Hand-over after the visit to a maker of sewer inspection outfits, who sells to survey contractors and water utilities.

They need a tethered camera crawler for large sewers, with a lift, a pan-and-tilt camera and lamps. About 150 a year. It is a premium product: contractors pay for a machine that comes back every time, so cost matters less than reliability and repair.

**Getting in**
- It hangs from a winch and goes through a 600 mm round manhole. Nobody stands below. It may touch down at 0.3 m/s, which they put at 1.8 kN, and must end up on its wheels.
- At most 900 mm long without the cable, for the van's drawer, and at most 45 kg, for two people.

**Working**
- Pipes from 600 mm to about 1,500 mm, under up to 10 m of water (IP68), with sand and rags.
- 200 m from the manhole, falls of 1 in 20, 25 m/min, and turning on the spot.
- The camera must look all round the wall without ever having to unwind, and at least 120 degrees to either side of straight ahead.
- In larger pipes the camera must rise by at least 140 mm within 20 s, with a further 3 kg of accessories on the lifted part.
- The driver must see the cable when backing, and the crew must be able to find a stuck machine from the street.

**Their reel, which stays**
- 150 V DC, with 430 W for the crawler. The cable is 7 mm thick, with six cores, a braid and an aramid layer, and has 8 ohms there and back over 200 m.
- The winch pulls up to 2 kN on a stuck machine. With the supply cut, the crawler must stay put on a 1 in 20 fall, yet let itself be hauled home.

**Next year** they want a version for 300 mm pipes and expect the expensive parts to carry over unchanged.

**Design reasoning**

**A round hole around a square machine**

The manhole and the smallest pipe are both 600 mm circles, so width and height compete. I settle on 512 mm over the tyres (track 442, tyres 70 wide) and 450 mm to the top of the folded lamps. The smallest circle round that outline is about 581 mm. In a 600 mm pipe the tyres' shoulders carry the machine and the lamps clear the crown by about 26 mm. Tyres of 250 mm keep the gear cases 76 mm off the floor.

**A slim tractor in a wide carriage**

One broad hull would be the simplest large crawler. With the cases' inner faces 216 mm apart and each case 36 mm thick, it would be 288 mm wide, and could not serve a 300 mm pipe. A motor in every wheel would double the motors and add four sealed cable entries, and these too would stay behind with the large wheels.

So the expensive parts go into a slim sealed body, 94 by 320 by 79 mm before its covers. It has three axles a side, 80 mm apart, whose ends are 170 mm apart. Small wheels can go there later. For large pipes the front and rear axles drive two gear cases, whose legs reach 160 mm out and down at 35 degrees from upright. The middle axles wear rubber caps. A 3 mm folded steel brace ties the cases together under the body.

**Turning on the spot sizes the motors**

I take 35 kg, or 343 N. Straight ahead, 200 m of cable weighs about 10 kg and drags with some 50 N. Rolling and the fall bring the sum to about 90 N.

Steering by skidding asks more. The wheels scrub 172 mm from the centre: 0.6 × 343 × 0.172 = 35 N m. Over the 0.442 m track that is 80 N a side, or 10 N m at a 125 mm radius.

Each side has an 85 W gearmotor giving 8 N m at 70 rpm, then 2:1 bevels. With 80% through the spur gears that makes 8 × 2 × 0.8 = 12.8 N m rated, and 19 at peak. The tyres turn at 35 rpm, which is 27 m/min. Steered wheels would need less torque, but also joints and seals in the sand.

**Five gears down each leg**

A chain would need a tensioner in a closed case. I use equal gears instead, module 2 with 20 teeth, in case-hardened 16MnCr5. If one wheel takes a side's whole peak, the teeth carry 19 / 0.020 = 950 N. On the 12 mm faces that is about 124 MPa at the root, and on the body's 7 mm faces about 212 MPa, with up to a quarter more where the gears' own losses come on top.

The wheel stands 84 mm outside its outer bearing, and the two bearings are 23.5 mm apart. The whole weight on one wheel puts 343 × 84 / 23.5 = 1.2 kN on the inner 6902 and 1.6 kN on the outer 6004.

**Hauled home, but not rolling away**

A spring holds a dog clutch engaged behind each bevel pinion, and a coil frees it for easy hauling. Without current the gears stay connected. I estimate their drag at 40 N, against 17 N on a 1 in 20 fall. The winch overcomes that easily, and a chopper with a brake resistor takes what the motors return.

**Landing on the nose**

A hairpin of 16 by 2 mm stainless tube with a rubber buffer leads the camera by 34 mm, or by about 23 mm when the camera is tilted to its worst angle. Its legs stand directly on the body's face: 1,800 N / 176 mm² = 10 MPa. The bend is the weaker place, with a nominal 900 N × 25 mm / 275 mm³ = 82 MPa. The bridle hooks into the brace, and the guard's axis lies 26 mm to the deck's side of the brace's plate, so the crawler should tip toward its wheels. The guard is also the front handle. The locating beacon sits between its legs, in plastic and outside the metal hull.

**A lift that folds to nothing**

A single-stage column with 140 mm of stroke stands at least that tall when closed, and the folded head has only 10 mm under it. Parallel arms of 200 mm lie flat and give 159 mm over 55 degrees.

The folded position is the worst. The M10 screw gives 950 N at a 15.9 mm lever, or 15.1 N m, and two gas struts add 4.9. About 4 kg of head and 3 kg of accessories ask 7 × 9.81 × 0.2 = 13.7 N m. Less the struts' share, that is 8.8 / 0.0159 = 550 N at the nut. Arms and friction come on top; I allow about 900 N in all, to be tested. The nut travels 43 mm at 2.5 mm/s, so the stroke takes 17 s. The thread locks itself.

**Looking round without winding up**

Roll passes through a slip ring and is endless. Tilt turns only 135 degrees each way, so a second slip ring would only widen an arm. Six thin leads lie there as a loose spiral, three turns round an 18 mm spool.

Both axes use a 0.3 N m gearmotor and 2:1 gears: about 0.5 N m at 36 degrees/s. I allow 0.3 N m for seals and imbalance, to be measured. The roll bearings are 20 mm apart and the nose is 146 mm ahead of the front one, so a sideways knock is multiplied by 8.3.

**Air inside, water outside**

Shafts leave through seals with two opposed lips, and covers close on rubber cord. The body is filled with air and the head with dry nitrogen, and pressure sensors watch both.

**Power and cables**

The peak load is 16 A at 24 V: 384 / 0.9 = 427 W. The cable loses 3.6 A × 8 ohms = 29 V, which leaves 121 V for a converter that accepts 66 V.

On this supply alone the beacon would fall silent when the cable breaks, just when the crew needs it. So it has a battery of its own on the motor bay's front wall. Two lithium cells hold 7.4 V × 1.2 Ah = 8.9 Wh, and with 85% through their converter the 1 W beacon sends for about 7.5 hours. They charge only while the wheels rest, which leaves the peak load as it is. The controller arms the battery at the start, and disarms it when the driver switches off.

The aramid is potted in a cone that the pull wedges tight. The cone hangs on a swivel with two 5 mm pins, at 1,000 N / 19.6 mm² = 51 MPa in shear. But each pin juts from the plug's wall, and bends at 1,000 N × 2.33 mm / 12.3 mm³ = 189 MPa, where soft 316 yields at about 205. A 6 mm lead loops over the lift to the head.

**Made in small batches**

At 150 a year, most housings are milled from 6061 and hard-anodised. Castings would need patterns and still have every seat machined. This asks for rooms open to one face and corners that a cutter can reach. The drive's spur gears are hobbed, hardened and ground. Arms are laser-cut, and the brace is cut and folded. Motors, bevel gears, bearings, seals, struts, slip ring, tyres, converter and optics are bought.

**Order of building, and of repair**

Axles and side covers go in first, then pinions, clutches and motors as one unit from below, then the boards from above and the beacon's battery from below. The lift's drive and the rear camera are built on the top cover. The camera is built on its own and locked into the lamp carrier, which the arms then join to the deck. The cases are filled on the bench and slid onto the axles, and the wheels follow, each on one M8 screw. Each leg has a plug for draining and leak testing.

**Against the brief**

- 600 mm manhole: not shown, about 590 mm with a slight lean. Ten millimetres is little, so the bridle must hang true. Its holes lie 104 mm behind the middle, so 2 mm of error in the height of the centre of mass leans it by a degree. Moving the holes along the plate cannot cure that, so each crawler must be trimmed with ballast until it hangs plumb.
- Touchdown strength: met by calculation for the guard in a square landing, nominally 82 MPa in its bend against a yield of about 205. Falling onto the wheels: to be tested.
- Length: met, 778 mm with the swivel level.
- Mass: met by estimate, 35 kg. A heavy build may reach 39.
- Pipes: met from 600 mm. The camera can stand at the pipe's centre only from about 870 to 1,150 mm. In a 600 mm pipe it looks from some 186 mm above the centre, and in pipes over 1,150 mm from below it.
- 10 m of water, IP68: open. The legs are not pressurised, so their seals face 1 bar, and ordinary lip seals take about 0.5. Pressure-rated ones must go in, and are to be tested, also in sand and rags.
- 200 m, 1 in 20 and 25 m/min: met by calculation.
- Turning on the spot: met by calculation in large pipes, missed in small ones. On very grippy concrete, turning uses peak torque. The nose swings 423 mm from the centre, so turning right round needs a pipe well over 850 mm wide. The wheels alone cover 594 by 512 mm, so a shorter nose would not cure this in a 600 mm pipe; before release the buyer must say whether backing out on the rear camera will do in every pipe too narrow for turning round.
- View: met, endless roll and 135 degrees of tilt. The life of the spiral is to be tested.
- Lift: 159 mm, met; 17 s at the motor's rated speed. The 3 kg leaves only 5% of force in hand and is to be tested; if it stalls or slows, the struts must be stronger.
- Rear view: met, by a rear camera.
- Locating: a 512 Hz beacon, which by calculation its own battery keeps sending for about 7.5 hours after the cable breaks. Its range through the ground is to be tested.
- 150 V and 430 W: the power is not shown, 427 W at peak, with next to nothing in hand. At 89% the converter would draw 431 W, so the controller must bar the lift during peak drive, which saves 0.9 A.
- 2 kN pull: not shown at the pins, which need a harder stainless steel; the potting and the rest of the path are to be tested.
- Holding without power: to be tested.
- 300 mm version: open. The body's axle ends can take small wheels, but these are not designed, and the height over the lamps is not checked for it.
- Cost: not costed. Twenty ground gears in the legs are the price of this layout.

Two more weak spots remain. A snagged cable at full rated pull gives 205 × 0.283 = 58 N m against 59 N m of weight, so the controller limits current and stops at 10 degrees of pitch. A climb eats up that margin, so the current limit must come down. And about 290 N sideways on the camera's nose reaches the roll bearings' static limit. That is less than the crawler's weight, so they must move further apart before release.

design.py (build123d, millimetres) builds the pieces and their assembly, and ends with product, the parts list, where each made piece names the folder of its shop programs. Part 1 of 5:

FILE: design.py
"""Tethered sewer inspection crawler: a six-axle tractor in a large-pipe carriage, with lift, pan-and-tilt camera and lamps.

x is to the right, y forward, z up. Turned pieces lie along their own z.
"""
import math

from build123d import *


X, Y, Z = Vector(1, 0, 0), Vector(0, 1, 0), Vector(0, 0, 1)
SIDES = {"left": -1, "right": 1}
BOTH = (-1, 1)
STANDING = (Align.CENTER, Align.CENTER, Align.MIN)


def polar(radius, angle):
    return radius * math.cos(math.radians(angle)), radius * math.sin(math.radians(angle))


def bolt_circle(d, count, start=0):
    return [polar(d / 2, start + 360 * k / count) for k in range(count)]


def taper(d0, d1, angle=30):
    """The length of a cone between two diameters."""
    return round(abs(d1 - d0) / 2 / math.tan(math.radians(angle)), 2)


def corners(u, v):
    return [(a * u, b * v) for a in BOTH for b in BOTH]


def at(x, y, z, way=Z, along=X):
    """A place whose own z points along way, and whose own x along along."""
    return Location(Plane((x, y, z), x_dir=along, z_dir=way))


def sideways(side, x, y=0, z=0):
    """A place on the left or right that looks outward, with its own y up."""
    return at(side * x, y, z, side * X, side * Y)


def on(face, pattern, lift=0):
    return [face * Pos(u, v, lift) for u, v in pattern]


def up(z):
    return Pos(0, 0, z)


FLIP = Rot(180, 0, 0)

# ---- Standards
PITCH = {2: 0.4, 2.5: 0.45, 3: 0.5, 4: 0.7, 5: 0.8, 6: 1, 8: 1.25, 10: 1.5}  # ISO 261
TAP_DRILL = {2: 1.6, 2.5: 2.05, 3: 2.5, 4: 3.3, 5: 4.2, 6: 5, 8: 6.8, 10: 8.5}
CLEARANCE = {2: 2.4, 2.5: 2.9, 3: 3.4, 4: 4.5, 5: 5.5, 6: 6.6, 8: 9}  # ISO 273
SINK = 2.24  # ISO 10642 head, in thread diameters
KEYWAY = {4: (2.5, 1.8), 5: (3, 2.3), 6: (3.5, 2.8)}  # DIN 6885 depths in shaft and hub
GLAND = {1: (1.3, 0.8), 1.5: (2.1, 1.15), 2: (2.7, 1.5)}  # ISO 3601 groove width and depth, by cord
BEARINGS = {6001: (12, 28, 8), 6002: (15, 32, 9), 6004: (20, 42, 12), 6802: (15, 24, 5), 6803: (17, 26, 5), 6804: (20, 32, 7), 6902: (15, 28, 7), 6903: (17, 30, 7)}  # ISO 15
LEAD_IN, EDGE_BREAK, CLOCK_PIN = 0.5, 0.4, 2.5
TIGHT, SLIP = 0.02, 0.05  # interference of a press fit, play of a pilot
END_FLOAT, PIN_PLAY = 0.2, 0.06  # of a shaft between two bearings, of an idler's pin in its cover
JOURNAL = {d: d + 0.01 for d in (12, 15, 17, 20)}  # m5, for ball bearings
HOUSING = {d: d - 0.01 for d in (24, 26, 28, 30, 32, 42)}  # N7
SLIDING = {d: d + 0.02 for d in (28, 32)}  # H7, so that covers come off by hand

# ---- Gear trains: five equal gears in a row, on each side of the body and in each leg
MODULE, TEETH, BACKLASH = 2, 20, 0.06  # backlash in modules
GEAR_STEP = MODULE * TEETH
TRAIN = [k * GEAR_STEP for k in range(-2, 3)]
AXLES, IDLERS = [(u, 0) for u in TRAIN[::2]], [(u, 0) for u in TRAIN[1::2]]
GALLERY_R, GALLERY_SEAL_R, WAIST = 23, 25.5, 25
WAIST_SCREWS = [(u + GEAR_STEP / 2, s * WAIST) for u in TRAIN[:-1] for s in BOTH]
SHAFT_D, GEAR_BORE, GEAR_W, BODY_GEAR_W = 15, 17, 12, 7
IDLER_PIN, NEEDLE_CUP, BODY_CUP_W = 10, 14, 10

# ---- Stance
TYRE_D, TYRE_W, TRACK = 250, 70, 442
LEG_ANGLE = 35  # from upright
AXLE_Y = TRAIN[-1]
LEG_DROP, LEG_SPREAD = polar(4 * GEAR_STEP, LEG_ANGLE)
WHEEL_Y, WHEEL_Z = AXLE_Y + LEG_SPREAD, TYRE_D / 2
AXLE_Z = WHEEL_Z + LEG_DROP

# ---- Body, from the centre of its middle axle
BODY_X, BODY_Y, BODY_LOW, BODY_TOP, BODY_CORNER = 47, 160, -30, 49, 6
FLOOR_LOW, FLOOR_TOP = 25, 29  # the floor between motors and boards
MOTOR_BAY, BOARD_BAY = (66, 290, 9), (64, 292, 6.5)  # width, length, corner radius
BEVEL_BAY = (62, 80)  # width and length of the motor bay's front end, where the walls take the drive axles
SEAL_LAND = 3
HATCH_Y = -125  # wire way through the floor
GALLERY_X = 39
SIDE_COVER_T, SIDE_PAD, SIDE_BOSS_D, SIDE_BOSS_H = 3, 6, 40, 23.5
SIDE_SCREWS = WAIST_SCREWS + [(-112, 0), (112, 0)]
BELLY_T = 4
BELLY_SCREWS = corners(41.5, 13) + corners(41.5, 67) + corners(24, 154)
TOP_T = 11
TOP_SCREWS = [(s * 40.5, y) for s in BOTH for y in (-146, -104, -35, 25, 84, 146)]  # in reach when the lift is up, driven or wound by hand
DECK_Z = AXLE_Z + BODY_TOP + TOP_T
# stations of the body axles, from the centre plane
AXLE_GEAR_X = GALLERY_X + 0.5
AXLE_BEARING_X = AXLE_GEAR_X + GEAR_W + 1
AXLE_SEAL_X, AXLE_END, BEVEL_X, BEVEL_BACK = 69, 85, 20, 31.5
COUPLING_X, COUPLING_D, COUPLING_L, COUPLING_KEY, COUPLING_SCREW = AXLE_END + 0.5, 27, 28, 25, -6

# ---- Drive motors
MOTOR_X, MOTOR_D, MOTOR_L, GEARHEAD_L, ENCODER_L, MOTOR_PILOT = 16.25, 32, 136, 56, 8, 16
MOTOR_Y, PLATE_T, DRIVE_LOW, CLUTCH_LEADS = 0, 5, -20, 17
MOTOR_SHAFT, MOTOR_FLATS, MOTOR_COLLAR = 8, 6, 3
MOTOR_SCREWS = bolt_circle(26, 4, 45)
PLATE_SCREWS, DRIVE_SCREWS = [(-27, 19.5), (27, 19.5), (0, -15)], [(-5.5, 19), (5.5, 19), (-11, 43.5), (0, 43.5), (11, 43.5)]
BEVEL_MODULE, BEVEL_PINION, BEVEL_WHEEL, BEVEL_FACE, BEVEL_KEY_X = 1.5, 15, 30, 8, 26.4
PINION_BACK, BEVEL_PIN, PINION_END, PINION_BORE = 24, 28, 32, 10  # the first three from the apex
BEVEL_SEAT = SHAFT_D - TIGHT  # f6: the bevel wheel slides on by hand
# dog clutches: a spring engages them, a coil frees the wheels; stations from the motor plate's front
CLUTCH_Y = MOTOR_Y + PLATE_T
PINION_HOUSING_L = AXLE_Y - PINION_BACK - CLUTCH_Y
FIELD_D, FIELD_L, YOKE_T, COIL_D, COIL_LIP, RING_D, COIL_LEAD = 30, 21, 3, 27.5, 0.3, 28, (5, 30)  # COIL_LEAD: station, and angle from upright
DOG_D, DOG_W, DOG_H, DOG_STROKE = 18, 6, 2.5, 2.8
DOG_BACK, DOG_FACE, ROTOR_BEARING = YOKE_T + COIL_LIP + DOG_STROKE, FIELD_L + 1, 28
DOG_HOLE = (MOTOR_SHAFT + 0.2, MOTOR_FLATS + 0.2, 1)  # slides freely as hardened
SPRING_D, SPRING_WIRE, SPRING_FREE, SPRING_FITTED = 10.4, 0.5, 18, PLATE_T + DOG_BACK - MOTOR_COLLAR

# ---- Boards and modules
BOARD_T, BOARD_W, POST_H = 1.6, 60, 4
BOARD_Z = FLOOR_TOP + POST_H
DRIVER_L, DRIVER_Y, DRIVER_HOLES = 54, {"left": -26, "right": 29}, corners(22, 21)
CONTROLLER_L, CONTROLLER_Y, CONTROLLER_HOLES = 64, 89, corners(22, 26)
CONVERTER_Y, CONVERTER_H, CONVERTER_PINS, CONVERTER_HOLES = -83, 12.7, 20, corners(25.4, 24.1)  # half brick
TRANSMITTER_Y, NOSE_GLAND_Z = 132, 39
RESISTORS, RESISTOR_T, RESISTOR_WIRES = {"left": (4, 111), "right": (4, 133)}, 5, (-26.5, 127)  # brake resistors, under the floor
BATTERY, BATTERY_Z, BATTERY_WIRES = (42, 34, 25), -11, (26.5, 127)  # the beacon's, on the motor bay's front wall
FUSE, FUSE_H, EARTH = (-18, -140.5), 11, (22, -140.5)
HEAD_BOARD_D, HEAD_BOARD_FLAT, HEAD_BOARD_HOLES, STANDOFF_H = 57, 22, bolt_circle(47, 3, 30), 8

DRIVER_PLUGS = {"supply": (-25, -1), "motor": (25, 0), "clutch": (-0.5, 23), "control": (12, 23), "resistor": (-11, 22.5)}
CONTROLLER_PLUGS = {"supply": (-8, -27), "tether": (9, -27), "left driver": (-26, -15.5), "right driver": (26, -15.5), "left encoder": (-26, -5), "right encoder": (26, -5),
                    "rear camera": (-26, 4.5), "head": (19.5, -9), "head bus": (26, 2.5), "lift sensors": (-26, 14.5), "lift motor": (26, 9.2), "lift encoder": (26, 17.5),
                    "transmitter": (-8, 28), "beacon": (8, 28)}
HEAD_PLUGS = {"lead": (-21, -2), "left lamp": (23, 3), "right lamp": (23, -5), "tilt": (6.9, -16), "camera": (-7, -16), "roll": (0, 18.5)}

# ---- Carriage; the cases are drawn from the middle axle, u along the robot and v up
LID_X, LID_T, CASE_OUT = 108, 9, 144
CASE_X = LID_X + LID_T
HUMP_R, SADDLE, ARCH = 31, (34, -12), -111
FOOT = [(42, -6), (18, -33), (-22, -49), (-34, -49)]  # from the wheel axle
LEGS = [Pos(s * (AXLE_Y + WHEEL_Y) / 2, -LEG_DROP / 2) * Rot(0, 0, s * LEG_ANGLE - 90) for s in BOTH]
INPUTS, OUTPUTS = [(s * AXLE_Y, 0) for s in BOTH], [(s * WHEEL_Y, -LEG_DROP) for s in BOTH]
WEB_DROPS, WEB_FROM_LEG, WEB_RIB, WEB_CORNER, WEB_FLOOR = (67, 128), 35, 9, 10.5, 4  # the hollow between the legs
CASE_PLUGS, JACKING = [(u, v - 19) for u, v in OUTPUTS], [(s * (WHEEL_Y - 14), -LEG_DROP - 36) for s in BOTH] + [(0, -26)]
DROP_GEAR_X = CASE_X + 1
CASE_FLOOR = DROP_GEAR_X + GEAR_W + 1
SEAL_BOSS_D, SEAL_BOSS_X = 46, 152  # hidden in the hub spacer
BOSS_D, BOSS_SCREWS, BOSS_SEAL = 48, bolt_circle(39, 3, 90), 4
BOSS_X, BOSS_END = BODY_X + SIDE_PAD, LID_X + 1
BRACE_T, BRACE_R, BRACE_H, BRACE_Y, BRACE_TAIL = 3, 3, 32, 80, (34, 155)
BRACE_NOSE = 144  # its front end is the shorter one, so that it fits a 300 tumbler
BRACE_TOP, BRACE_BOLT_DROP = BODY_LOW - BELLY_T, 20
BRACE_BOLTS, BRACE_SCREWS = (-63, -21, 21, 63), corners(41.5, 125)
CASE_DOWELS = [(s * 76, BRACE_TOP - BRACE_BOLT_DROP) for s in BOTH]  # behind the brace's flange
ROPE_D, ROPE_HOLES = 12, [(s * 60, -104) for s in BOTH]  # for the bridle that lowers it plumb, nose first, through a 600 manhole (it needs 590)

# ---- Nose guard, from its axis on the body's front face
# Lowered nose first, the crawler lands on the guard, 29 to the deck's side of its plumb line, and so tips onto its wheels and away from the camera.
GUARD_Z, GUARD_D, GUARD_WALL, GUARD_R, GUARD_LEG, BUFFER_D = -8, 16, 2, 25, 225, 26
GUARD_LEGS, GUARD_SOCKET = [(s * GUARD_R, 0) for s in BOTH], GUARD_D + 0.2  # bored for tube as drawn
GUARD_BLOCK, GUARD_BLOCK_T, GUARD_SCREWS, GUARD_SCREW_SEAT = (78, 44, 8), 28, corners(12.5, 15), 16
GUARD_PIN_D, GUARD_PIN_L, GUARD_PIN_AT = 6, 40, 12
BEACON_D, BEACON_L, BEACON_LEAD, STAY_T, STAY_SOCKET = 18, 70, 12, 12, 8  # BEACON_LEAD: where it leaves the case

# ---- Wheels
WHEEL_AXLE_D, WHEEL_AXLE_END, WHEEL_KEY_X, WHEEL_KEY = 20, 190.5, 173, 25
SPACER_D, SPACER_X = 55, CASE_OUT + 1
BEAD_D, RIM_W, FLANGE_D, FLANGE_T, DISC_T = 100, 50, 132, 4, 7  # four inch rim
RIM_BORE, RIM_WEB, VALVE_Z, VALVE_LEAN = 70, 5, 6, 25
HUB_SCREWS, RIM_SCREWS = bolt_circle(41, 4, 45), bolt_circle(82, 4, 45)
LUGS = 54

# ---- Tether connector, from its axis on the body's rear face
SOCKET_Z, BLOCK_X, BLOCK_T = 24, 28, 29
BLOCK_LOW, BLOCK_CHIN, BLOCK_TOP = -48, -26, 41
BLOCK_SCREWS, FILL_VALVE, AIR_WAY = corners(21, 18), (-10, 30), 4
AIR_HOLE = (FILL_VALVE[0], 10)
SLEEVE_THREAD, SLEEVE_PITCH = 36, 1.5
PLUG_SEAT, PLUG_NOSE, PLUG_NOSE_L, PLUG_D, PLUG_COLLAR, INSERT_D = 15, 24, 6, 28, 8, 16
PLUG_PIN, PLUG_PIN_D, PLUG_PIN_SUNK = [(0, -15)], 3, 4  # the key stands as high as the collar
CONTACT_L, EARTH_L = 4, 6  # the key enters first, then the earth, then the rest
INSERT_FLANGE, INSERT_FLANGE_T, INSERT_SEAL = 22, 5.5, 3  # the crawler's insert is shut in between block and body
INSERT_KEY_W, INSERT_KEY_R = 3.5, 9.5  # a rib clocks each insert in its shell
INSERT_BACK, RESIN_END, GROMMET_END, PLUG_EXIT = 4, 11, 19, 22  # from the plug's seat
SWIVEL, SWIVEL_ANGLE, ANCHOR_D, ANCHOR_FLATS, ANCHOR_L, TETHER_D = 50, 30, 20, 13, 47, 7  # SWIVEL: from the plug's seat
# The tether's inner jacket runs on through the swivel, below its pins and free for 57 mm, so that it bends no tighter than R17
CORE_D, CORE_Y, SWIVEL_RISE, CORE_SLOT = 5, -3.5, 3, 6.5
ANCHOR_EXIT, ANCHOR_FLOOR, CONE_START, JACKET_END, GUARD_SEAT, CONE_END = 27, 31.5, 35, 65, 71, 81  # along the anchor
BARREL_D, CONE_THREAD, CONE_PITCH, ANCHOR_TAPPED, CONE_MOUTH, CONE_THROAT = 22, 18, 1, 13.5, 14.5, 9.5

# ---- Rear camera, from the rear edge of the deck
REAR_X, REAR_L, REAR_FOOT, REAR_STEP = 36, 60, 14, 34
TOWER_X, TOWER_TOP_X, TOWER_L, TOWER_H, REAR_WINDOW_Z = 25, 21.5, 32, 80, 56
REAR_SCREWS, REAR_LONG_SCREW = [(s * 30.5, y) for s in BOTH for y in (7, 19)], [(-12, 48)]
REAR_WIRES, HEAD_SOCKET = (0, 24), (22, 47)
OUTLET_Z, OUTLET_D, OUTLET_L, OUTLET_ANGLE = 32, 10, 20, 45  # the head plug's outlet, leaning forward from its axis
OUTLET = up(OUTLET_Z) * Rot(-OUTLET_ANGLE, 0, 0)
REAR_PANEL, PANEL_DEPTH, FOOT_SEAM = (36, 39, 4), 0.8, 3.5
# round windows of the rear camera and the lamps
BEZEL_THREAD, BEZEL_T, GLASS_D, GLASS_T, PORT_D, PORT_DEPTH = 30, 5, 28.5, 3, 22, 22

# ---- Lift, from the middle of the deck
ARM_L, ARM_W, ARM_T, ARM_ANGLE, LIFT_RANGE = 200, 18, 6, 3, 55
CHEEK_X = 39.5
ARM_X = CHEEK_X + 1.2
UPPER_PIVOT, LOWER_PIVOT = Vector(0, -84, 44), Vector(0, -68, 18)
ARM_WAY = Vector(0, *polar(1, ARM_ANGLE))
PIVOT_D, BUSH_D = 8, 10
# its drive
LIFT_REAR, CHEEK_FRONT, LIFT_FRONT, CHEEK_H, TUNNEL_X, LIFT_FOOT = -98, -57, 5, 54, 18, 6
SCREW_Z, LIFT_MOTOR_Y, LIFT_MOTOR_L, CAP_T, TUNNEL_MOUTH = 18, -16, 66, 8, 31
LIFT_SCREWS, LIFT_WIRES = [(s * 28, y) for s in BOTH for y in (-44, -4)], (0, -85)
CHEEK_SCREWS = [(s * 22, -91) for s in BOTH]
LIFT_MOTOR_SCREWS, CAP_SCREWS = bolt_circle(18, 4, 45), corners(14.2, 14.2)
SUPPORT_X, SUPPORT_Y, SUPPORT_T, SUPPORT_H, SCREW_SEAT = 27, 96, 12, 28, 24
SUPPORT_SCREWS = [(-8, 0), (8, 0)]
CRANK, LINK_L, LINK_X, LINK_T, STRUT_X, EYE_T = 50, 111, 18.5, 3, 31.1, 6
CROSS_PIN, STRUT_FOOT = UPPER_PIVOT + CRANK * ARM_WAY, Vector(0, SUPPORT_Y, 9)
RAISED_PIN = UPPER_PIVOT + Vector(0, *polar(CRANK, ARM_ANGLE + LIFT_RANGE))
NUT_ENDS = [pin.Y + math.sqrt(LINK_L**2 - (pin.Z - SCREW_Z) ** 2) for pin in (CROSS_PIN, RAISED_PIN)]
NUT = Vector(0, NUT_ENDS[0], SCREW_Z)
NUT_L, NUT_SOLE, LINK_PIN_DEPTH, LINK_PIN_SOCKET, PIN_SPACER_L = 12, 2.1, 7.5, (4, 2.5), 6.4
CUFF_D, CUFF_L, BELLOWS_D, FOLDS = 17, 2.5, 30, 6
BELLOWS = {"Rear": (LIFT_FRONT + CAP_T, NUT.Y - NUT_L / 2), "Front": (NUT.Y + NUT_L / 2, SUPPORT_Y - SUPPORT_T / 2)}  # from, to
RAIL_L, RAIL_W, RAIL_T, RAIL_SUNK = 72, 8, 3, 1
RAILS, RAIL_SCREWS = [Pos(s * 13, 53) * Rot(0, 0, 90) for s in BOTH], [(-31.5, 0), (31.5, 0)]
SENSOR_Y, SENSOR_RECESS, MAGNET_Z = sum(NUT_ENDS) / 2, 9.5, 1.5  # leaves 3 between the nut's magnet and the potentiometer
# A 10 mT switch closes 7.9 (7.5 to 8.5) before the magnet is over it, which is 0.9 before the stroke's end; the motor's encoder counts the rest, as taught at build.
LIMIT_OFFSET = 7
LIMITS = [NUT_ENDS[0] + LIMIT_OFFSET, NUT_ENDS[1] - LIMIT_OFFSET]
REST_PADS, PAD_SEAT = [(s * 18, 140) for s in BOTH], 2.8
CLIP_X = ARM_X + ARM_T

# ---- Head carrier, from the roll axis on its rear face
CARRIER = Vector(0, 104, 49)  # from the middle of the deck
CARRIER_L, CARRIER_Z, CARRIER_FLOOR, LEAD_GLAND = 72, 39, 34, (12, 16)
HEAD_VALVE = (-17, -8)  # carrier, lamps, fork and camera are one room, purged and filled with dry nitrogen to 0.5 bar
LAMP_Y, LAMP_X, LAMP_H, NECK_D, NECK_H, LAMP_BEVEL = 28, 41, 46, 54, 6, 11
LAMPS, LAMP_SCREWS, LAMP_WIRES = [(-19, 25), (19, 25)], [(0, -16), (0, -3)], [(-16, 10), (16, 10)]
LED_SCREWS = bolt_circle(16, 2)
# roll joint
ROLL_D, ROLL_SPIGOT, SPIGOT_L, ROLL_ROOM, LOCK_Y, ROLL_PIN = 78, 68, 16, 60, 4, [polar(36.5, 45)]
SEAL_SPIGOT, SEAL_MOUTH, PILOT_L, SPIGOT_SEAL = 66, 67.6, 8, 14.4  # the O-ring, 67 across, passes the lock screws' holes without touching them
DISC_Y, ROLL_DISC_T, ROLL_GEAR_Y, ROLL_BEARING_Y, ROLL_GAP, ROLL_FRONT = 96, 3, 103, 115, 13, 153
ROLL_CLIP_Y = ROLL_BEARING_Y + 2 * BEARINGS[6804][2] + ROLL_GAP
FORK_Y, ROLL_FLANGE_T, FORK_PILOT = 158, 4, 32
ROLL_NECK, ROLL_SHOULDER, ROLL_TRACK = 56, 22.2, 25
ROLL_HUB, ROLL_SPACER_BORE, SPACER_NECK = 23.5, 28, 1.5  # ROLL_HUB: what bears on the inner rings
AIR_SLOT, AIR_SLOT_DEPTH, DISC_AIR, FORK_AIR = (11, 3.2), 9, (0, 16), (-10, 0)  # the gas passes the slip ring and the fork's socket
DISC_SCREWS, FORK_SCREWS = bolt_circle(45, 3, 60), bolt_circle(45, 4, 45)
FINE_MODULE, PINION, FINE_GEAR, FINE_IDLER, FINE_W = 0.8, 17, 34, 26, 4.5
ROLL_MOTOR_R, INDEX_R = FINE_MODULE * (PINION + FINE_GEAR) / 2, 10.1
PINION_HOLE, INDEX_WIRE = (4.04, 3.04, 0.7), (-14, 0)
SMALL_MOTOR_L, SMALL_SHAFT_L, SMALL_MOTOR_SCREWS = 44, 12, bolt_circle(12, 2, 90)
SLIP_RING_D, SLIP_RING_L, SLIP_RING_SEAT, WIRE_BORE = 12.5, 20, 14.5, 6.5

# ---- Fork and camera head, from the tilt axis
FORK_REAR, FORK_THROAT, FORK_R = -88.5, -50.5, 29
FORK_IN, FORK_FLOOR, FORK_X, FORK_COVER_T, FORK_RECESS = 26.5, 38, 43.5, 3.5, 1.5
TILT_Y = FORK_Y - FORK_REAR
TILT_IDLERS = [-FINE_MODULE * ((FINE_IDLER + FINE_GEAR) / 2 + k * FINE_IDLER) for k in (0, 1)]
TILT_MOTOR_Y, TILT_MOTOR_X = TILT_IDLERS[-1] - FINE_MODULE * (FINE_IDLER + PINION) / 2, 31
FORK_ROOM_R, FORK_ROOM_REAR, FORK_ROOM_CORNER = 18.5, TILT_MOTOR_Y - 9, 7
FORK_COVER_SCREWS = [(u, s * v) for u, v in ((-76, 23.5), (-31, 24.3), polar(24.3, 55)) for s in BOTH]
FORK_WIRES, JUNCTION_DEPTH, JUNCTION_Z, MICRO_D, MICRO_L = (-63, 13), 16, 12.5, 6, 7
TILT_RANGE, STOP_R, FINGER_W, STOP_PIN_D, STOP_T = 135, 16, 6, 3, 5
STOP_PINS = [polar(STOP_R, s * (TILT_RANGE + math.degrees(math.asin((FINGER_W + STOP_PIN_D) / 2 / STOP_R)))) for s in BOTH]
TRUNNION_D, TRUNNION_X, TRUNNION_PILOT, TRUNNION_SCREWS = 17, 22, 1.5, bolt_circle(10, 2, 90)
TRUNNION_NOSE, TRUNNION_BORE, TILT_SEAL = 14.8, 4, (TRUNNION_D, 24, 5)
HEAD_X, HEAD_R, HEAD_FACE, SHELF, FRONT_H, FRONT_T, BRACKET_T = 26, 41, 26, 4, 63, 12, 1.5
SHELF_SIZE, ZOOM_ROOM, ZOOM_SIZE, ZOOM_L, LENS_D, LENS_L = (36, 55, 6.5), (36, 45, 6.5), (32, 41.5, 2), 52.5, 24, 6
FRONT_GLASS, LED_GLASS, LED_DEPTH, PANE_SEAT = 30, (29, 11), 9.5, 5.2  # the panes lie 2 below the face
FRONT_SCREWS, STRIPS = corners(22.2, 28), [(0, -22.2), (0, 22.2)]
ZOOM_SCREWS, BRACKET_SCREWS, THERMISTOR = [(12, -16.5), (12, 16.5), (-13, -9)], [(-8, -24.8), (8, 24.8)], (-15.5, 1)
# The head's six leads (0.05 strands in polyurethane), bonded side by side into a band, cross the tilt as a loose spiral on the stop plate's spool
ZOOM_LEAD, FINE_LEAD, FINE_LEADS, BAND_LIFT = 1.2, 0.6, 5, 0.2
BAND_W, BAND_X = FINE_LEADS * FINE_LEAD + ZOOM_LEAD, FORK_FLOOR + STOP_T
BAND_TURNS, BAND_BEND, BAND_SLOT = 3, 4, 2.5  # BAND_TURNS: with the head looking ahead; BAND_BEND: radius of the fixed bends in the spool
BAND_EXIT = FORK_ROOM_R - BAND_SLOT / 2
SPOOL_R, SPOOL_H, SPOOL_NOSE, SPOOL_FLANGE_T, SPOOL_BORE = 9, 4.5, 3, 1, 3.5
SPOOL_GAP, SPOOL_END_GAP = 0.3, 0.5  # round the flange and under the cover: no lead enters them
FENCE_BACK, FENCE_TIP = -22, 1
BAND_HOLDS = {"Spool": (2, 5), "Fork": (FENCE_BACK, -14)}  # from, to
FORK_FACES = {-1: BAND_X + SPOOL_H + SPOOL_END_GAP - FORK_RECESS, 1: FORK_X}


# ==== Sketches and features that many pieces share

def section(*points):
    """Half section of a round piece: corners (diameter, z), or (diameter, z, chamfer)."""
    spots, outline = [Vector(p[0] / 2, 0, p[1]) for p in points], []
    for k, (point, spot) in enumerate(zip(points, spots)):
        if len(point) > 2 and point[2]:
            outline += [spot + (other - spot).normalized() * point[2] for other in (spots[k - 1], spots[(k + 1) % len(spots)])]
        else:
            outline.append(spot)
    return Face(Wire.make_polygon(outline))


def ring_section(bore, d, z0, z1, edge=0):
    inner = edge if bore else 0
    return section((bore, z0, inner), (d, z0, edge), (d, z1, edge), (bore, z1, inner))


def groove(d, root, z0, z1):
    """The four corners of a groove, for a half section."""
    return (d, z0), (root, z0), (root, z1), (d, z1)


def cut(places, tool):
    with Locations(*places):
        add(tool, mode=Mode.SUBTRACT)


def bore(places, *steps, lead=0, point=False):
    """Stepped holes, (diameter, depth) from the mouth inward."""
    outline, depth = [(0, 0), (steps[0][0] + 2 * lead, 0)], lead
    for k, (d, end) in enumerate(steps):
        outline += [(d, -depth)] * bool(k or lead) + [(d, -end)]
        depth = end
    tip = steps[-1][0] / 2 / math.tan(math.radians(59)) if point else 0
    cut(places, Solid.revolve(section(*outline, (0, -depth - tip)), 360, Axis.Z))


def tap(places, d, engaged):
    """Blind tapped holes for screws that reach in by engaged."""
    thread = engaged + 1.5 * PITCH[d]
    bore(places, (d, thread), (TAP_DRILL[d], thread + 1.6 * PITCH[d]), point=True)


def ream(places, d, depth):
    """Blind holes for pressed pins."""
    bore(places, (d - TIGHT, depth), (d - 0.2, depth + 0.6), point=True)


def countersink(places, d, through):
    bore(places, (CLEARANCE[d], through), lead=(SINK * d - CLEARANCE[d]) / 2)


def seat(number, sunk=0, sizes=HOUSING):
    """The step that takes a ball bearing."""
    return sizes[BEARINGS[number][1]], BEARINGS[number][2] + sunk


def rebate(d):
    """The step for a 1 mm O-ring under the flange of a fitting."""
    return d + 2 * GLAND[1][0], GLAND[1][1]


def pocket(places, sketch, depth):
    cut(places, Solid.extrude(sketch.face(), -depth * Z))


def seal_groove(places, line, cord):
    """Face groove for an O-ring; line(grow) is the area inside its centre line, grown by so much."""
    width, depth = GLAND[cord]
    pocket(places, line(width / 2).face() - line(-width / 2).face(), depth)


def rounded(size, grow=0):
    with BuildSketch(mode=Mode.PRIVATE) as area:
        RectangleRounded(size[0] + 2 * grow, size[1] + 2 * grow, size[2] + grow)
    return area.sketch


def slot(length, width):
    with BuildSketch(mode=Mode.PRIVATE) as area:
        SlotOverall(length, width)
    return area.sketch


def hexagon(across_flats):
    return Face(Wire.make_polygon(bolt_circle(across_flats / math.cos(math.radians(30)), 6)))


def ring_line(inside, cord):
    return lambda grow: Face(Wire.make_circle((inside + cord) / 2 + grow))


def gallery(radius):
    """Room for five gears, drawn in at the waists to pass the cover's screws."""
    with BuildSketch(mode=Mode.PRIVATE) as area:
        with Locations(*AXLES, *IDLERS):
            Circle(radius)
        fillet([v for v in area.vertices() if abs(v.Y) > 1], math.hypot(GEAR_STEP / 2, WAIST) - radius)
    return area.sketch


def web_room(grow=0):
    """A side case's hollow: below the brace's bolts, between the galleries, and above a rib along the arch."""
    lean, span, rise = math.radians(LEG_ANGLE), WHEEL_Y + FOOT[-1][0], ARCH + LEG_DROP - FOOT[-1][1]
    arch_r = (span**2 + rise**2) / (2 * rise)
    half = [(AXLE_Y + drop * math.tan(lean) - (WEB_FROM_LEG - grow) / math.cos(lean), -drop) for drop in (WEB_DROPS[1] + grow, WEB_DROPS[0] - grow)]
    with BuildSketch(mode=Mode.PRIVATE) as area:
        Polygon(*half, *[(-u, v) for u, v in half[::-1]], align=None)
        with Locations((0, ARCH - arch_r)):
            Circle(arch_r + WEB_RIB - grow, mode=Mode.SUBTRACT)
        fillet(area.vertices(), WEB_CORNER + grow)
    return area.sketch


def fork_room(grow=0):
    radius, rear = FORK_ROOM_R + grow, FORK_ROOM_REAR - grow
    with BuildSketch(mode=Mode.PRIVATE) as area:
        Rectangle(-rear, 2 * radius, align=(Align.MAX, Align.CENTER))
        fillet(area.vertices().group_by(Axis.X)[0], FORK_ROOM_CORNER + grow)
        Circle(radius)
    return area.sketch


def fork_outline():
    with BuildSketch(mode=Mode.PRIVATE) as area:
        Rectangle(-FORK_REAR, 2 * FORK_R, align=(Align.MAX, Align.CENTER))
        Circle(FORK_R)
    return area.sketch


def gallery_line(grow):
    return gallery(GALLERY_SEAL_R + grow)


def web_line(grow):
    return web_room(SEAL_LAND + grow)


def belly_line(grow):
    return rounded(MOTOR_BAY, SEAL_LAND + grow)


def top_line(grow):
    return rounded(BOARD_BAY, SEAL_LAND + grow)


def fork_line(grow):
    return fork_room(2.2 + grow)


def window_line(grow):
    return rounded(SHELF_SIZE, 2.3 + grow)


def body_plan():
    with BuildSketch(mode=Mode.PRIVATE) as area:
        Rectangle(2 * BODY_X, 2 * BODY_Y)
        chamfer(area.vertices(), BODY_CORNER)
    return area.sketch


def case_outline():
    """Two humps over the input shafts, two legs down to the wheels, and the arch between them."""
    half = [SADDLE, (AXLE_Y, HUMP_R / math.sin(math.radians(LEG_ANGLE))), *[(WHEEL_Y + u, v - LEG_DROP) for u, v in FOOT]]
    points = [(-u, v) for u, v in half[::-1]] + half
    with BuildSketch(mode=Mode.PRIVATE) as area:
        with BuildLine():
            Polyline(*points)
            ThreePointArc(points[-1], (0, ARCH), points[0])
        make_face()
        fillet(area.vertices().group_by(Axis.Y)[-1], HUMP_R)
        fillet([v for v in area.vertices() if abs(v.X) < SADDLE[0] + 1], 16)
        fillet([v for v in area.vertices() if v.Y < -LEG_DROP], 5)
    return area.sketch


def keyseat(d, width, length, z):
    pocket([at(d / 2 + 0.1, 0, z, X, Z)], slot(length, width), KEYWAY[width][0] + 0.1)


def keyway(d, width, z0, z1):
    add(Solid.make_box(d / 2 + KEYWAY[width][1], width, z1 - z0, Plane((0, -width / 2, z0))), mode=Mode.SUBTRACT)


def window_port(places, *further):
    """Thread M30 x 1 for the bezel, seat for the glass, rebate for its O-ring, and the room behind."""
    glass = BEZEL_T + GLASS_T
    bore(places, (BEZEL_THREAD, glass - 1.5), (BEZEL_THREAD - 1, glass), (26.2, glass + GLAND[1.5][1]), (PORT_D, PORT_DEPTH), *further)


def half_tooth(module, teeth, radius, backlash=BACKLASH):
    """Half the angle that a 20 degree involute tooth covers at a radius."""
    pressure = math.radians(20)
    there = math.acos(min(module * teeth / 2 * math.cos(pressure) / radius, 1))
    return math.degrees((math.pi / 2 - backlash) / teeth + math.tan(pressure) - pressure - math.tan(there) + there)


def spur_outline(module, teeth):
    """The section of a spur gear; a tooth stands on +x."""
    pitch = module * teeth / 2
    radii = max(pitch * math.cos(math.radians(20)), pitch - 0.8 * module), pitch + 0.1 * module, pitch + module
    flank = lambda k, side: [polar(r, 360 * k / teeth + side * half_tooth(module, teeth, r)) for r in radii]
    edges = []
    for k in range(teeth):
        rising, falling = flank(k, -1), flank(k, 1)
        land = rising[2], polar(radii[2], 360 * k / teeth), falling[2]
        root = falling[0], polar(pitch - 1.25 * module, 360 * (k + 0.5) / teeth), flank(k + 1, -1)[0]
        edges += [Edge.make_three_point_arc(*arc) for arc in (rising, land, falling[::-1], root)]
    return Face(Wire(edges))


# ==== Body

def make_body():
    belly, top, rear = up(BODY_LOW) * FLIP, up(BODY_TOP), at(0, -BODY_Y, SOCKET_Z, -Y)
    posts = [(u, v + y) for y in DRIVER_Y.values() for u, v in DRIVER_HOLES] + [(u, v + CONTROLLER_Y) for u, v in CONTROLLER_HOLES]
    floor, wall = FLOOR_TOP - FLOOR_LOW, GALLERY_X - MOTOR_BAY[0] / 2
    with BuildPart() as body:
        extrude(up(BODY_LOW) * body_plan(), BODY_TOP - BODY_LOW)
        # motors below and boards above
        pocket([belly], rounded((BEVEL_BAY[0], *MOTOR_BAY[1:])), FLOOR_LOW - BODY_LOW)
        pocket([Pos(0, -BEVEL_BAY[1] / 2) * belly], rounded((MOTOR_BAY[0], MOTOR_BAY[1] - BEVEL_BAY[1], MOTOR_BAY[2])), FLOOR_LOW - BODY_LOW)
        pocket([top], rounded(BOARD_BAY), BODY_TOP - FLOOR_TOP)
        pocket([Pos(0, HATCH_Y, FLOOR_TOP)], rounded((46, 20, 6.5)), floor)
        with Locations(*on(up(FLOOR_TOP), posts)):
            Cylinder(3.4, POST_H, align=STANDING)
        bore(on(up(BOARD_Z), posts), (3, POST_H + floor))
        bore(on(Pos(0, CONVERTER_Y, FLOOR_TOP), CONVERTER_HOLES) + on(up(FLOOR_TOP), RESISTORS.values()), (3, floor))
        bore(on(up(FLOOR_TOP), [RESISTOR_WIRES, BATTERY_WIRES]), (8, floor))
        countersink(on(up(FLOOR_TOP), DRIVE_SCREWS), 4, floor)
        tap(on(up(FLOOR_TOP), [EARTH]), 3, 4.25)
        seal_groove([belly], belly_line, 2)
        seal_groove([top], top_line, 2)
        tap(on(belly, BELLY_SCREWS), 4, 6)
        tap(on(belly, BRACE_SCREWS), 5, 9)
        tap(on(top, TOP_SCREWS), 4, 9.5)
        # a gear gallery in each flank
        for side in BOTH:
            flank, inside = sideways(side, BODY_X), sideways(side, GALLERY_X)
            pocket([flank], gallery(GALLERY_R), BODY_X - GALLERY_X)
            seal_groove([flank], gallery_line, 2)
            bore([sideways(side, GALLERY_X, y) for y in (-AXLE_Y, 0)], seat(6803), (23, wall), lead=LEAD_IN)
            bore([sideways(side, GALLERY_X, AXLE_Y)], seat(6902), (26, GALLERY_X - BEVEL_BAY[0] / 2), lead=LEAD_IN)
            bore(on(inside, IDLERS), (IDLER_PIN - TIGHT, wall))
            tap(on(flank, SIDE_SCREWS), 4, 7)
        bore([rear], (18, 26))
        bore(on(rear, [AIR_HOLE]), (2.7, BODY_Y - BOARD_BAY[1] / 2))
        tap(on(rear, BLOCK_SCREWS), 5, 8)
        bore([at(0, BODY_Y, NOSE_GLAND_Z, Y)], rebate(12), (12, 10.5), (10.5, BODY_Y - BOARD_BAY[1] / 2))  # M12 x 1.5 for the gland of the beacon's lead
        tap(on(at(0, BODY_Y, GUARD_Z, Y), GUARD_SCREWS), 6, 9)
    return body.part


def make_side_cover():
    hub = AXLE_GEAR_X + BODY_CUP_W + 0.5 - BODY_X
    with BuildPart() as cover:
        extrude(rounded((238, -2 * BODY_LOW, 12)), SIDE_COVER_T)
        with BuildSketch() as rib:
            Rectangle(2 * AXLE_Y, 26)
            with Locations(*AXLES):
                Circle(BOSS_D / 2)
            fillet([v for v in rib.vertices() if abs(v.Y) > 1], 6.5)
        extrude(amount=SIDE_PAD)
        with Locations(*AXLES):
            Cylinder((SIDE_BOSS_D - SLIP) / 2, SIDE_BOSS_H, align=STANDING)
        chamfer(cover.edges().group_by(Axis.Z)[-1], 1)
        with Locations(*IDLERS):
            Cylinder(9, SIDE_PAD + 5, align=STANDING)
        bore(on(FLIP, AXLES), seat(6002, AXLE_BEARING_X - BODY_X + END_FLOAT, SLIDING), (26, AXLE_SEAL_X - BODY_X), (18, SIDE_BOSS_H), lead=LEAD_IN)
        bore(on(FLIP, IDLERS), (NEEDLE_CUP + 7, hub))
        bore(on(FLIP, IDLERS, -hub), (IDLER_PIN + PIN_PLAY, 6), lead=LEAD_IN)
        bore(on(FLIP, SIDE_SCREWS), (CLEARANCE[4], SIDE_COVER_T))
    return cover.part


def make_bottom_cover():
    with BuildPart() as cover:
        extrude(body_plan(), BELLY_T)
        chamfer(cover.edges().group_by(Axis.Z)[-1], EDGE_BREAK)
        countersink(on(up(BELLY_T), BELLY_SCREWS), 4, BELLY_T)
        bore(on(up(BELLY_T), BRACE_SCREWS), (CLEARANCE[5], BELLY_T))
    return cover.part


DECK_WIRES = [(REAR_WIRES[0], REAR_WIRES[1] - BODY_Y), (HEAD_SOCKET[0], HEAD_SOCKET[1] - BODY_Y), LIFT_WIRES]


def make_top_cover():
    deck = up(TOP_T)
    with BuildPart() as cover:
        extrude(body_plan(), TOP_T)
        chamfer(cover.edges().group_by(Axis.Z)[-1], 1.5)
        bore(on(deck, TOP_SCREWS), (8, 4.5), (CLEARANCE[4], TOP_T))
        bore(on(deck, DECK_WIRES), (10, TOP_T))  # the leads' plugs pass one after another
        seal_groove(on(deck, DECK_WIRES), ring_line(14, 2), 2)
        pocket([deck * rail for rail in RAILS], slot(RAIL_L + 0.4, RAIL_W + 0.2), RAIL_SUNK)
        tap([place for rail in RAILS for place in on(deck * rail, RAIL_SCREWS, -RAIL_SUNK)], 3, 5)
        pocket([Pos(0, SENSOR_Y) * FLIP], rounded((14, 70, 6.5)), SENSOR_RECESS)
        tap(on(deck * Pos(0, -BODY_Y), REAR_SCREWS + REAR_LONG_SCREW) + on(deck, LIFT_SCREWS + CHEEK_SCREWS + REST_PADS) + on(deck * Pos(0, SUPPORT_Y), SUPPORT_SCREWS), 4, 6)
    return cover.part


def drive_outline():
    with BuildSketch(mode=Mode.PRIVATE) as area:
        with Locations((0, FLOOR_LOW)):
            Rectangle(MOTOR_BAY[0] - 0.2, FLOOR_LOW - DRIVE_LOW, align=(Align.CENTER, Align.MAX))
    return area.sketch


def make_motor_plate():
    """Carries both motors; the clutch fields' spigots centre it on the pinion housing"""
    with BuildPart() as plate:
        extrude(drive_outline(), PLATE_T)
        for side in BOTH:
            face = Pos(side * MOTOR_X, 0, PLATE_T)
            bore([Pos(side * MOTOR_X, 0) * FLIP], (MOTOR_PILOT, PLATE_T), lead=LEAD_IN)
            countersink(on(face, MOTOR_SCREWS), 3, PLATE_T)
        bore(on(up(PLATE_T), PLATE_SCREWS), (CLEARANCE[4], PLATE_T))
        bore([Pos(0, CLUTCH_LEADS, PLATE_T)], (8, PLATE_T))
    return plate.part


def make_pinion_housing():
    """Holds each clutch and the two bearings of each bevel pinion, which take 2.0 and 0.7 kN at peak torque"""
    with BuildPart() as housing:
        extrude(drive_outline(), PINION_HOUSING_L)
        for side in BOTH:
            rear, front = Pos(side * MOTOR_X, 0) * FLIP, Pos(side * MOTOR_X, 0, PINION_HOUSING_L)
            bore([rear], (FIELD_D, FIELD_L), lead=0.3)
            bore([rear * up(-FIELD_L)], seat(6802, ROTOR_BEARING - FIELD_L), (21.5, PINION_HOUSING_L - FIELD_L), lead=0.3)
            bore([front], seat(6903), (27, BEARINGS[6903][2] + 1.5), lead=0.3)
        pocket([at(0, FLOOR_LOW, 0, Y)], rounded((26, 2 * COIL_LEAD[0] + 5, 4.5)), FLOOR_LOW - CLUTCH_LEADS + 6)  # for the coils' leads
        tap([place * FLIP for place in on(up(0), PLATE_SCREWS)], 4, 7)
        tap([at(x, FLOOR_LOW, y - CLUTCH_Y, Y) for x, y in DRIVE_SCREWS], 4, 8)
    return housing.part


def make_clutch_field():
    """The iron pot round the coil; its floor draws the dog back"""
    spigot, d, ledge = MOTOR_PILOT - SLIP, FIELD_D - SLIP, FIELD_L - YOKE_T
    with BuildPart() as field:
        revolve(section((SPRING_D + 1.1, -2.5), (spigot, -2.5, LEAD_IN), (spigot, 0), (d, 0, 0.3), (d, FIELD_L, 0.3), (RING_D, FIELD_L), (RING_D, ledge),
                        (COIL_D + 0.1, ledge), (COIL_D + 0.1, YOKE_T), (SPRING_D + 1.1, YOKE_T)), Axis.Z)
        bore([at(FIELD_D / 2, 0, COIL_LEAD[0], X, Z)], (3.2, 2))
    return field.part


def make_clutch_ring():
    """Closes the pot's magnetic circuit round the dog"""
    return sleeve(DOG_D + 0.5, RING_D + 2 * TIGHT, YOKE_T, 0.2)


def make_clutch_dog():
    """Slides on the flats of the gearhead's shaft; its tongue drives the rotor"""
    with BuildPart() as dog:
        revolve(ring_section(0, DOG_D, DOG_BACK, DOG_FACE + DOG_H, 0.3), Axis.Z)
        with Locations(*[(s * (DOG_W + DOG_D) / 2, 0, DOG_FACE) for s in BOTH]):
            Box(DOG_D, DOG_D, DOG_H, align=STANDING, mode=Mode.SUBTRACT)
        pocket([up(DOG_FACE + DOG_H)], rounded(DOG_HOLE), DOG_FACE)
    return dog.part


def make_clutch_spring():
    return sleeve(SPRING_D - 2 * SPRING_WIRE, SPRING_D, SPRING_FITTED)


def make_clutch_rotor():
    """The bevel pinion's shaft, slotted for the dog"""
    d, clip, shoulder = JOURNAL[SHAFT_D], ROTOR_BEARING - END_FLOAT, AXLE_Y - PINION_END - CLUTCH_Y
    with BuildPart() as rotor:
        revolve(section((0, DOG_FACE), (d, DOG_FACE, LEAD_IN), *groove(d, 14.3, clip - 1.1, clip), (d, shoulder, 0.3), (PINION_BORE + TIGHT, shoulder),  # DIN 471 groove
                        (PINION_BORE + TIGHT, shoulder + 15, LEAD_IN), (0, shoulder + 15)), Axis.Z)
        with Locations((0, 0, DOG_FACE)):
            Box(DOG_W + 0.2, DOG_D, DOG_STROKE, align=STANDING, mode=Mode.SUBTRACT)
        bore([at(PINION_BORE, 0, AXLE_Y - BEVEL_PIN - CLUTCH_Y, X, Z)], (3, 2 * PINION_BORE))
    return rotor.part


def body_axle_section(gear_seat, *inner_end):
    """From the inner end outward, z = 0 on the gallery's floor."""
    collar, end = AXLE_BEARING_X - GALLERY_X, AXLE_END - GALLERY_X
    return section(*inner_end, (gear_seat, collar - 1), (20, collar - 1), (20, collar), (JOURNAL[SHAFT_D], collar), (JOURNAL[SHAFT_D], end, 1), (0, end))


def make_body_axle():
    with BuildPart() as axle:
        revolve(body_axle_section(JOURNAL[GEAR_BORE], (0, -5), (JOURNAL[GEAR_BORE], -5, LEAD_IN)), Axis.Z)
        keyseat(GEAR_BORE + TIGHT, 5, 10, AXLE_GEAR_X + GEAR_W / 2 - GALLERY_X)
        keyseat(SHAFT_D, 5, COUPLING_KEY, COUPLING_X - GALLERY_X)
    return axle.part

def make_drive_axle():
    """A body axle that runs on inward to carry the bevel wheel"""
    clip, step, d = BEVEL_X - GALLERY_X, -BEARINGS[6902][2], JOURNAL[SHAFT_D]
    with BuildPart() as axle:
        revolve(body_axle_section(GEAR_BORE + TIGHT, (0, clip - 3), (BEVEL_SEAT, clip - 3, LEAD_IN), *groove(BEVEL_SEAT, 14.3, clip - 1.1, clip),  # DIN 471 groove
                                  (BEVEL_SEAT, step), (d, step), (d, 0), (GEAR_BORE + TIGHT, 0, 0.3)), Axis.Z)
        keyseat(GEAR_BORE + TIGHT, 5, 10, AXLE_GEAR_X + GEAR_W / 2 - GALLERY_X)
        keyseat(SHAFT_D, 5, COUPLING_KEY, COUPLING_X - GALLERY_X)
        # two square-ended keys share the torque, at 71 MPa rated and 107 at peak
        pocket([at(s * (SHAFT_D / 2 + 0.1), 0, BEVEL_KEY_X - GALLERY_X, s * X, Z) for s in BOTH], rounded((12.2, 5, 1.1)), KEYWAY[5][0] + 0.1)
    return axle.part


def make_axle_gear():
    collar = GALLERY_X - AXLE_GEAR_X
    with BuildPart() as gear:
        extrude(spur_outline(MODULE, TEETH), BODY_GEAR_W)
        Cylinder(29 / 2, GEAR_W, align=STANDING)
        revolve(ring_section(0, 19, collar, 0), Axis.Z)  # bears on the inner bearing's inner ring
        bore([up(GEAR_W)], (GEAR_BORE, GEAR_W - collar), lead=LEAD_IN)
        keyway(GEAR_BORE, 5, collar, GEAR_W)
    return gear.part


def make_drop_gear():
    with BuildPart() as gear:
        extrude(spur_outline(MODULE, TEETH), GEAR_W)
        bore([up(GEAR_W)], (GEAR_BORE, GEAR_W), lead=LEAD_IN)
        keyway(GEAR_BORE, 5, 0, GEAR_W)
    return gear.part


def idler(face, width, collar):
    """A gear on a needle cup, with a thrust collar on each face"""
    with BuildPart() as gear:
        extrude(spur_outline(MODULE, TEETH), face)
        revolve(ring_section(0, NEEDLE_CUP + 6, -collar, width + collar), Axis.Z)
        bore([up(width + collar)], (NEEDLE_CUP - TIGHT, width + 2 * collar), lead=LEAD_IN)
    return gear.part


def make_body_idler():
    return idler(BODY_GEAR_W, BODY_CUP_W, 0.4)


def make_drop_idler():
    return idler(GEAR_W, GEAR_W, 0.9)


# ==== Carriage

def in_legs(face, pattern):
    return [place for leg in LEGS for place in on(face * leg, pattern)]


def make_side_case():
    """z = 0 on the joint with the lid."""
    depth = CASE_FLOOR - CASE_X
    inward = lambda places: [place * FLIP for place in places]
    with BuildPart() as case:
        extrude(case_outline(), CASE_OUT - CASE_X, dir=Z)
        chamfer(case.edges().group_by(Axis.Z)[-1], 1.5)
        with Locations(*OUTPUTS):
            Cylinder(SEAL_BOSS_D / 2, SEAL_BOSS_X - CASE_X, align=STANDING)
        chamfer(case.edges().group_by(Axis.Z)[-1], LEAD_IN)
        # a gear gallery in each leg
        pocket(inward(LEGS), gallery(GALLERY_R), depth)
        seal_groove(inward(LEGS), gallery_line, 2)
        bore(inward(on(up(depth), INPUTS)), seat(6002), (25, 10), lead=LEAD_IN)
        bore(inward(on(up(depth), OUTPUTS)), seat(6004), (35, SEAL_BOSS_X - 1.5 - CASE_FLOOR), (23, SEAL_BOSS_X - CASE_FLOOR), lead=LEAD_IN)
        bore(inward(in_legs(up(depth), [(u, 0) for u in TRAIN[1:-1]])), (IDLER_PIN - TIGHT, 8), lead=LEAD_IN)
        tap(inward(in_legs(up(0), WAIST_SCREWS)), 4, 7)
        tap(inward(on(Pos(0, BRACE_TOP - BRACE_BOLT_DROP), [(u, 0) for u in BRACE_BOLTS])), 8, 13)
        ream(inward(on(up(0), CASE_DOWELS)), 6, 8)
        # the web between the legs is hollow, and has a seal of its own
        joint_face = [Rot(0, 180, 0)]
        pocket(joint_face, web_room(), CASE_OUT - CASE_X - WEB_FLOOR)
        seal_groove(joint_face, web_line, 2)
    return case.part


def make_case_lid():
    """z = 0 on the face that looks at the body."""
    joint = up(LID_T)
    with BuildPart() as lid:
        extrude(case_outline(), LID_T, dir=Z)
        chamfer(lid.edges().group_by(Axis.Z)[0], 1)
        bore(on(joint, INPUTS), seat(6902, END_FLOAT, SLIDING), (23, LID_T), lead=LEAD_IN)
        bore(on(joint, OUTPUTS), seat(6902, END_FLOAT, SLIDING), (23, 7.6), lead=LEAD_IN)
        bore(in_legs(joint, [(u, 0) for u in TRAIN[1:-1]]), (IDLER_PIN + PIN_PLAY, 6.5), lead=LEAD_IN)
        bore(on(FLIP, INPUTS), (BOSS_D, BOSS_END - LID_X))
        seal_groove(on(FLIP, INPUTS, LID_X - BOSS_END), ring_line(45, 1), 1)
        countersink([place for boss in on(joint, INPUTS) for place in on(boss, BOSS_SCREWS)], 4, LID_T)
        countersink([place * FLIP for place in in_legs(up(0), WAIST_SCREWS)], 4, LID_T)
        bore(on(joint, [(u, BRACE_TOP - BRACE_BOLT_DROP) for u in BRACE_BOLTS]), (CLEARANCE[8], LID_T))
        bore(on(joint, CASE_DOWELS[:1]), (6 + TIGHT, LID_T))
        pocket(on(joint, CASE_DOWELS[1:]), slot(7.5, 6 + TIGHT), LID_T)  # the second dowel only clocks it
        bore(on(joint, JACKING), (5, LID_T))
        bore([place * FLIP for place in on(up(0), CASE_PLUGS)], rebate(5), (5, LID_T))  # to drain, grease and leak-test each leg
    return lid.part


def make_boss():
    """The tube from a side cover to a side case, with an O-ring at each end."""
    length, socket = BOSS_END - BOSS_X, SIDE_BOSS_H - SIDE_PAD + 0.5
    with BuildPart() as boss:
        revolve(section((SIDE_BOSS_D, 0, LEAD_IN), (BOSS_D - SLIP, 0, LEAD_IN), (BOSS_D - SLIP, length, 0.3), (26, length, LEAD_IN), (26, length - 8),
                        (COUPLING_D + 2, length - 8), (COUPLING_D + 2, socket), (SIDE_BOSS_D, socket),
                        *groove(SIDE_BOSS_D, SIDE_BOSS_D + 2 * GLAND[1.5][1], BOSS_SEAL + GLAND[1.5][0], BOSS_SEAL)), Axis.Z)
        tap(on(up(length), BOSS_SCREWS), 4, 8)
    return boss.part


def make_coupling():
    """A muff over one key, which lies half in the body axle and half in the input shaft"""
    with BuildPart() as muff:
        revolve(ring_section(SHAFT_D + SLIP, COUPLING_D, -COUPLING_L / 2, COUPLING_L / 2, 0.8), Axis.Z)
        keyway(SHAFT_D, 5, -COUPLING_L / 2, COUPLING_L / 2)
        bore([at(COUPLING_D / 2, 0, COUPLING_SCREW, X, Z)], (4, 5))
    return muff.part


def make_input_shaft():
    """z = 0 on the joint of case and lid"""
    start, collar = AXLE_END + 1 - CASE_X, CASE_FLOOR - CASE_X
    with BuildPart() as shaft:
        revolve(section((0, start), (JOURNAL[SHAFT_D], start, 1), (JOURNAL[SHAFT_D], 0), (GEAR_BORE + TIGHT, 0, 0.3), (GEAR_BORE + TIGHT, collar - 1), (20, collar - 1),
                        (20, collar), (JOURNAL[SHAFT_D], collar), (JOURNAL[SHAFT_D], collar + 9, LEAD_IN), (0, collar + 9)), Axis.Z)
        keyseat(GEAR_BORE + TIGHT, 5, 10, collar / 2)
        keyseat(SHAFT_D, 5, COUPLING_KEY, COUPLING_X - CASE_X)
    return shaft.part


def make_wheel_axle():
    """z = 0 on the joint of case and lid"""
    collar, end = CASE_FLOOR - CASE_X, WHEEL_AXLE_END - CASE_X
    with BuildPart() as axle:
        revolve(section((0, -6.5), (JOURNAL[SHAFT_D], -6.5, LEAD_IN), (JOURNAL[SHAFT_D], 0), (GEAR_BORE + TIGHT, 0, 0.3), (GEAR_BORE + TIGHT, collar - 1), (24, collar - 1),
                        (24, collar), (JOURNAL[WHEEL_AXLE_D], collar), (JOURNAL[WHEEL_AXLE_D], end, 1), (0, end)), Axis.Z)
        keyseat(GEAR_BORE + TIGHT, 5, 10, collar / 2)
        keyseat(WHEEL_AXLE_D, 6, WHEEL_KEY, WHEEL_KEY_X - CASE_X)
        tap([up(end)], 8, 14.5)
    return axle.part
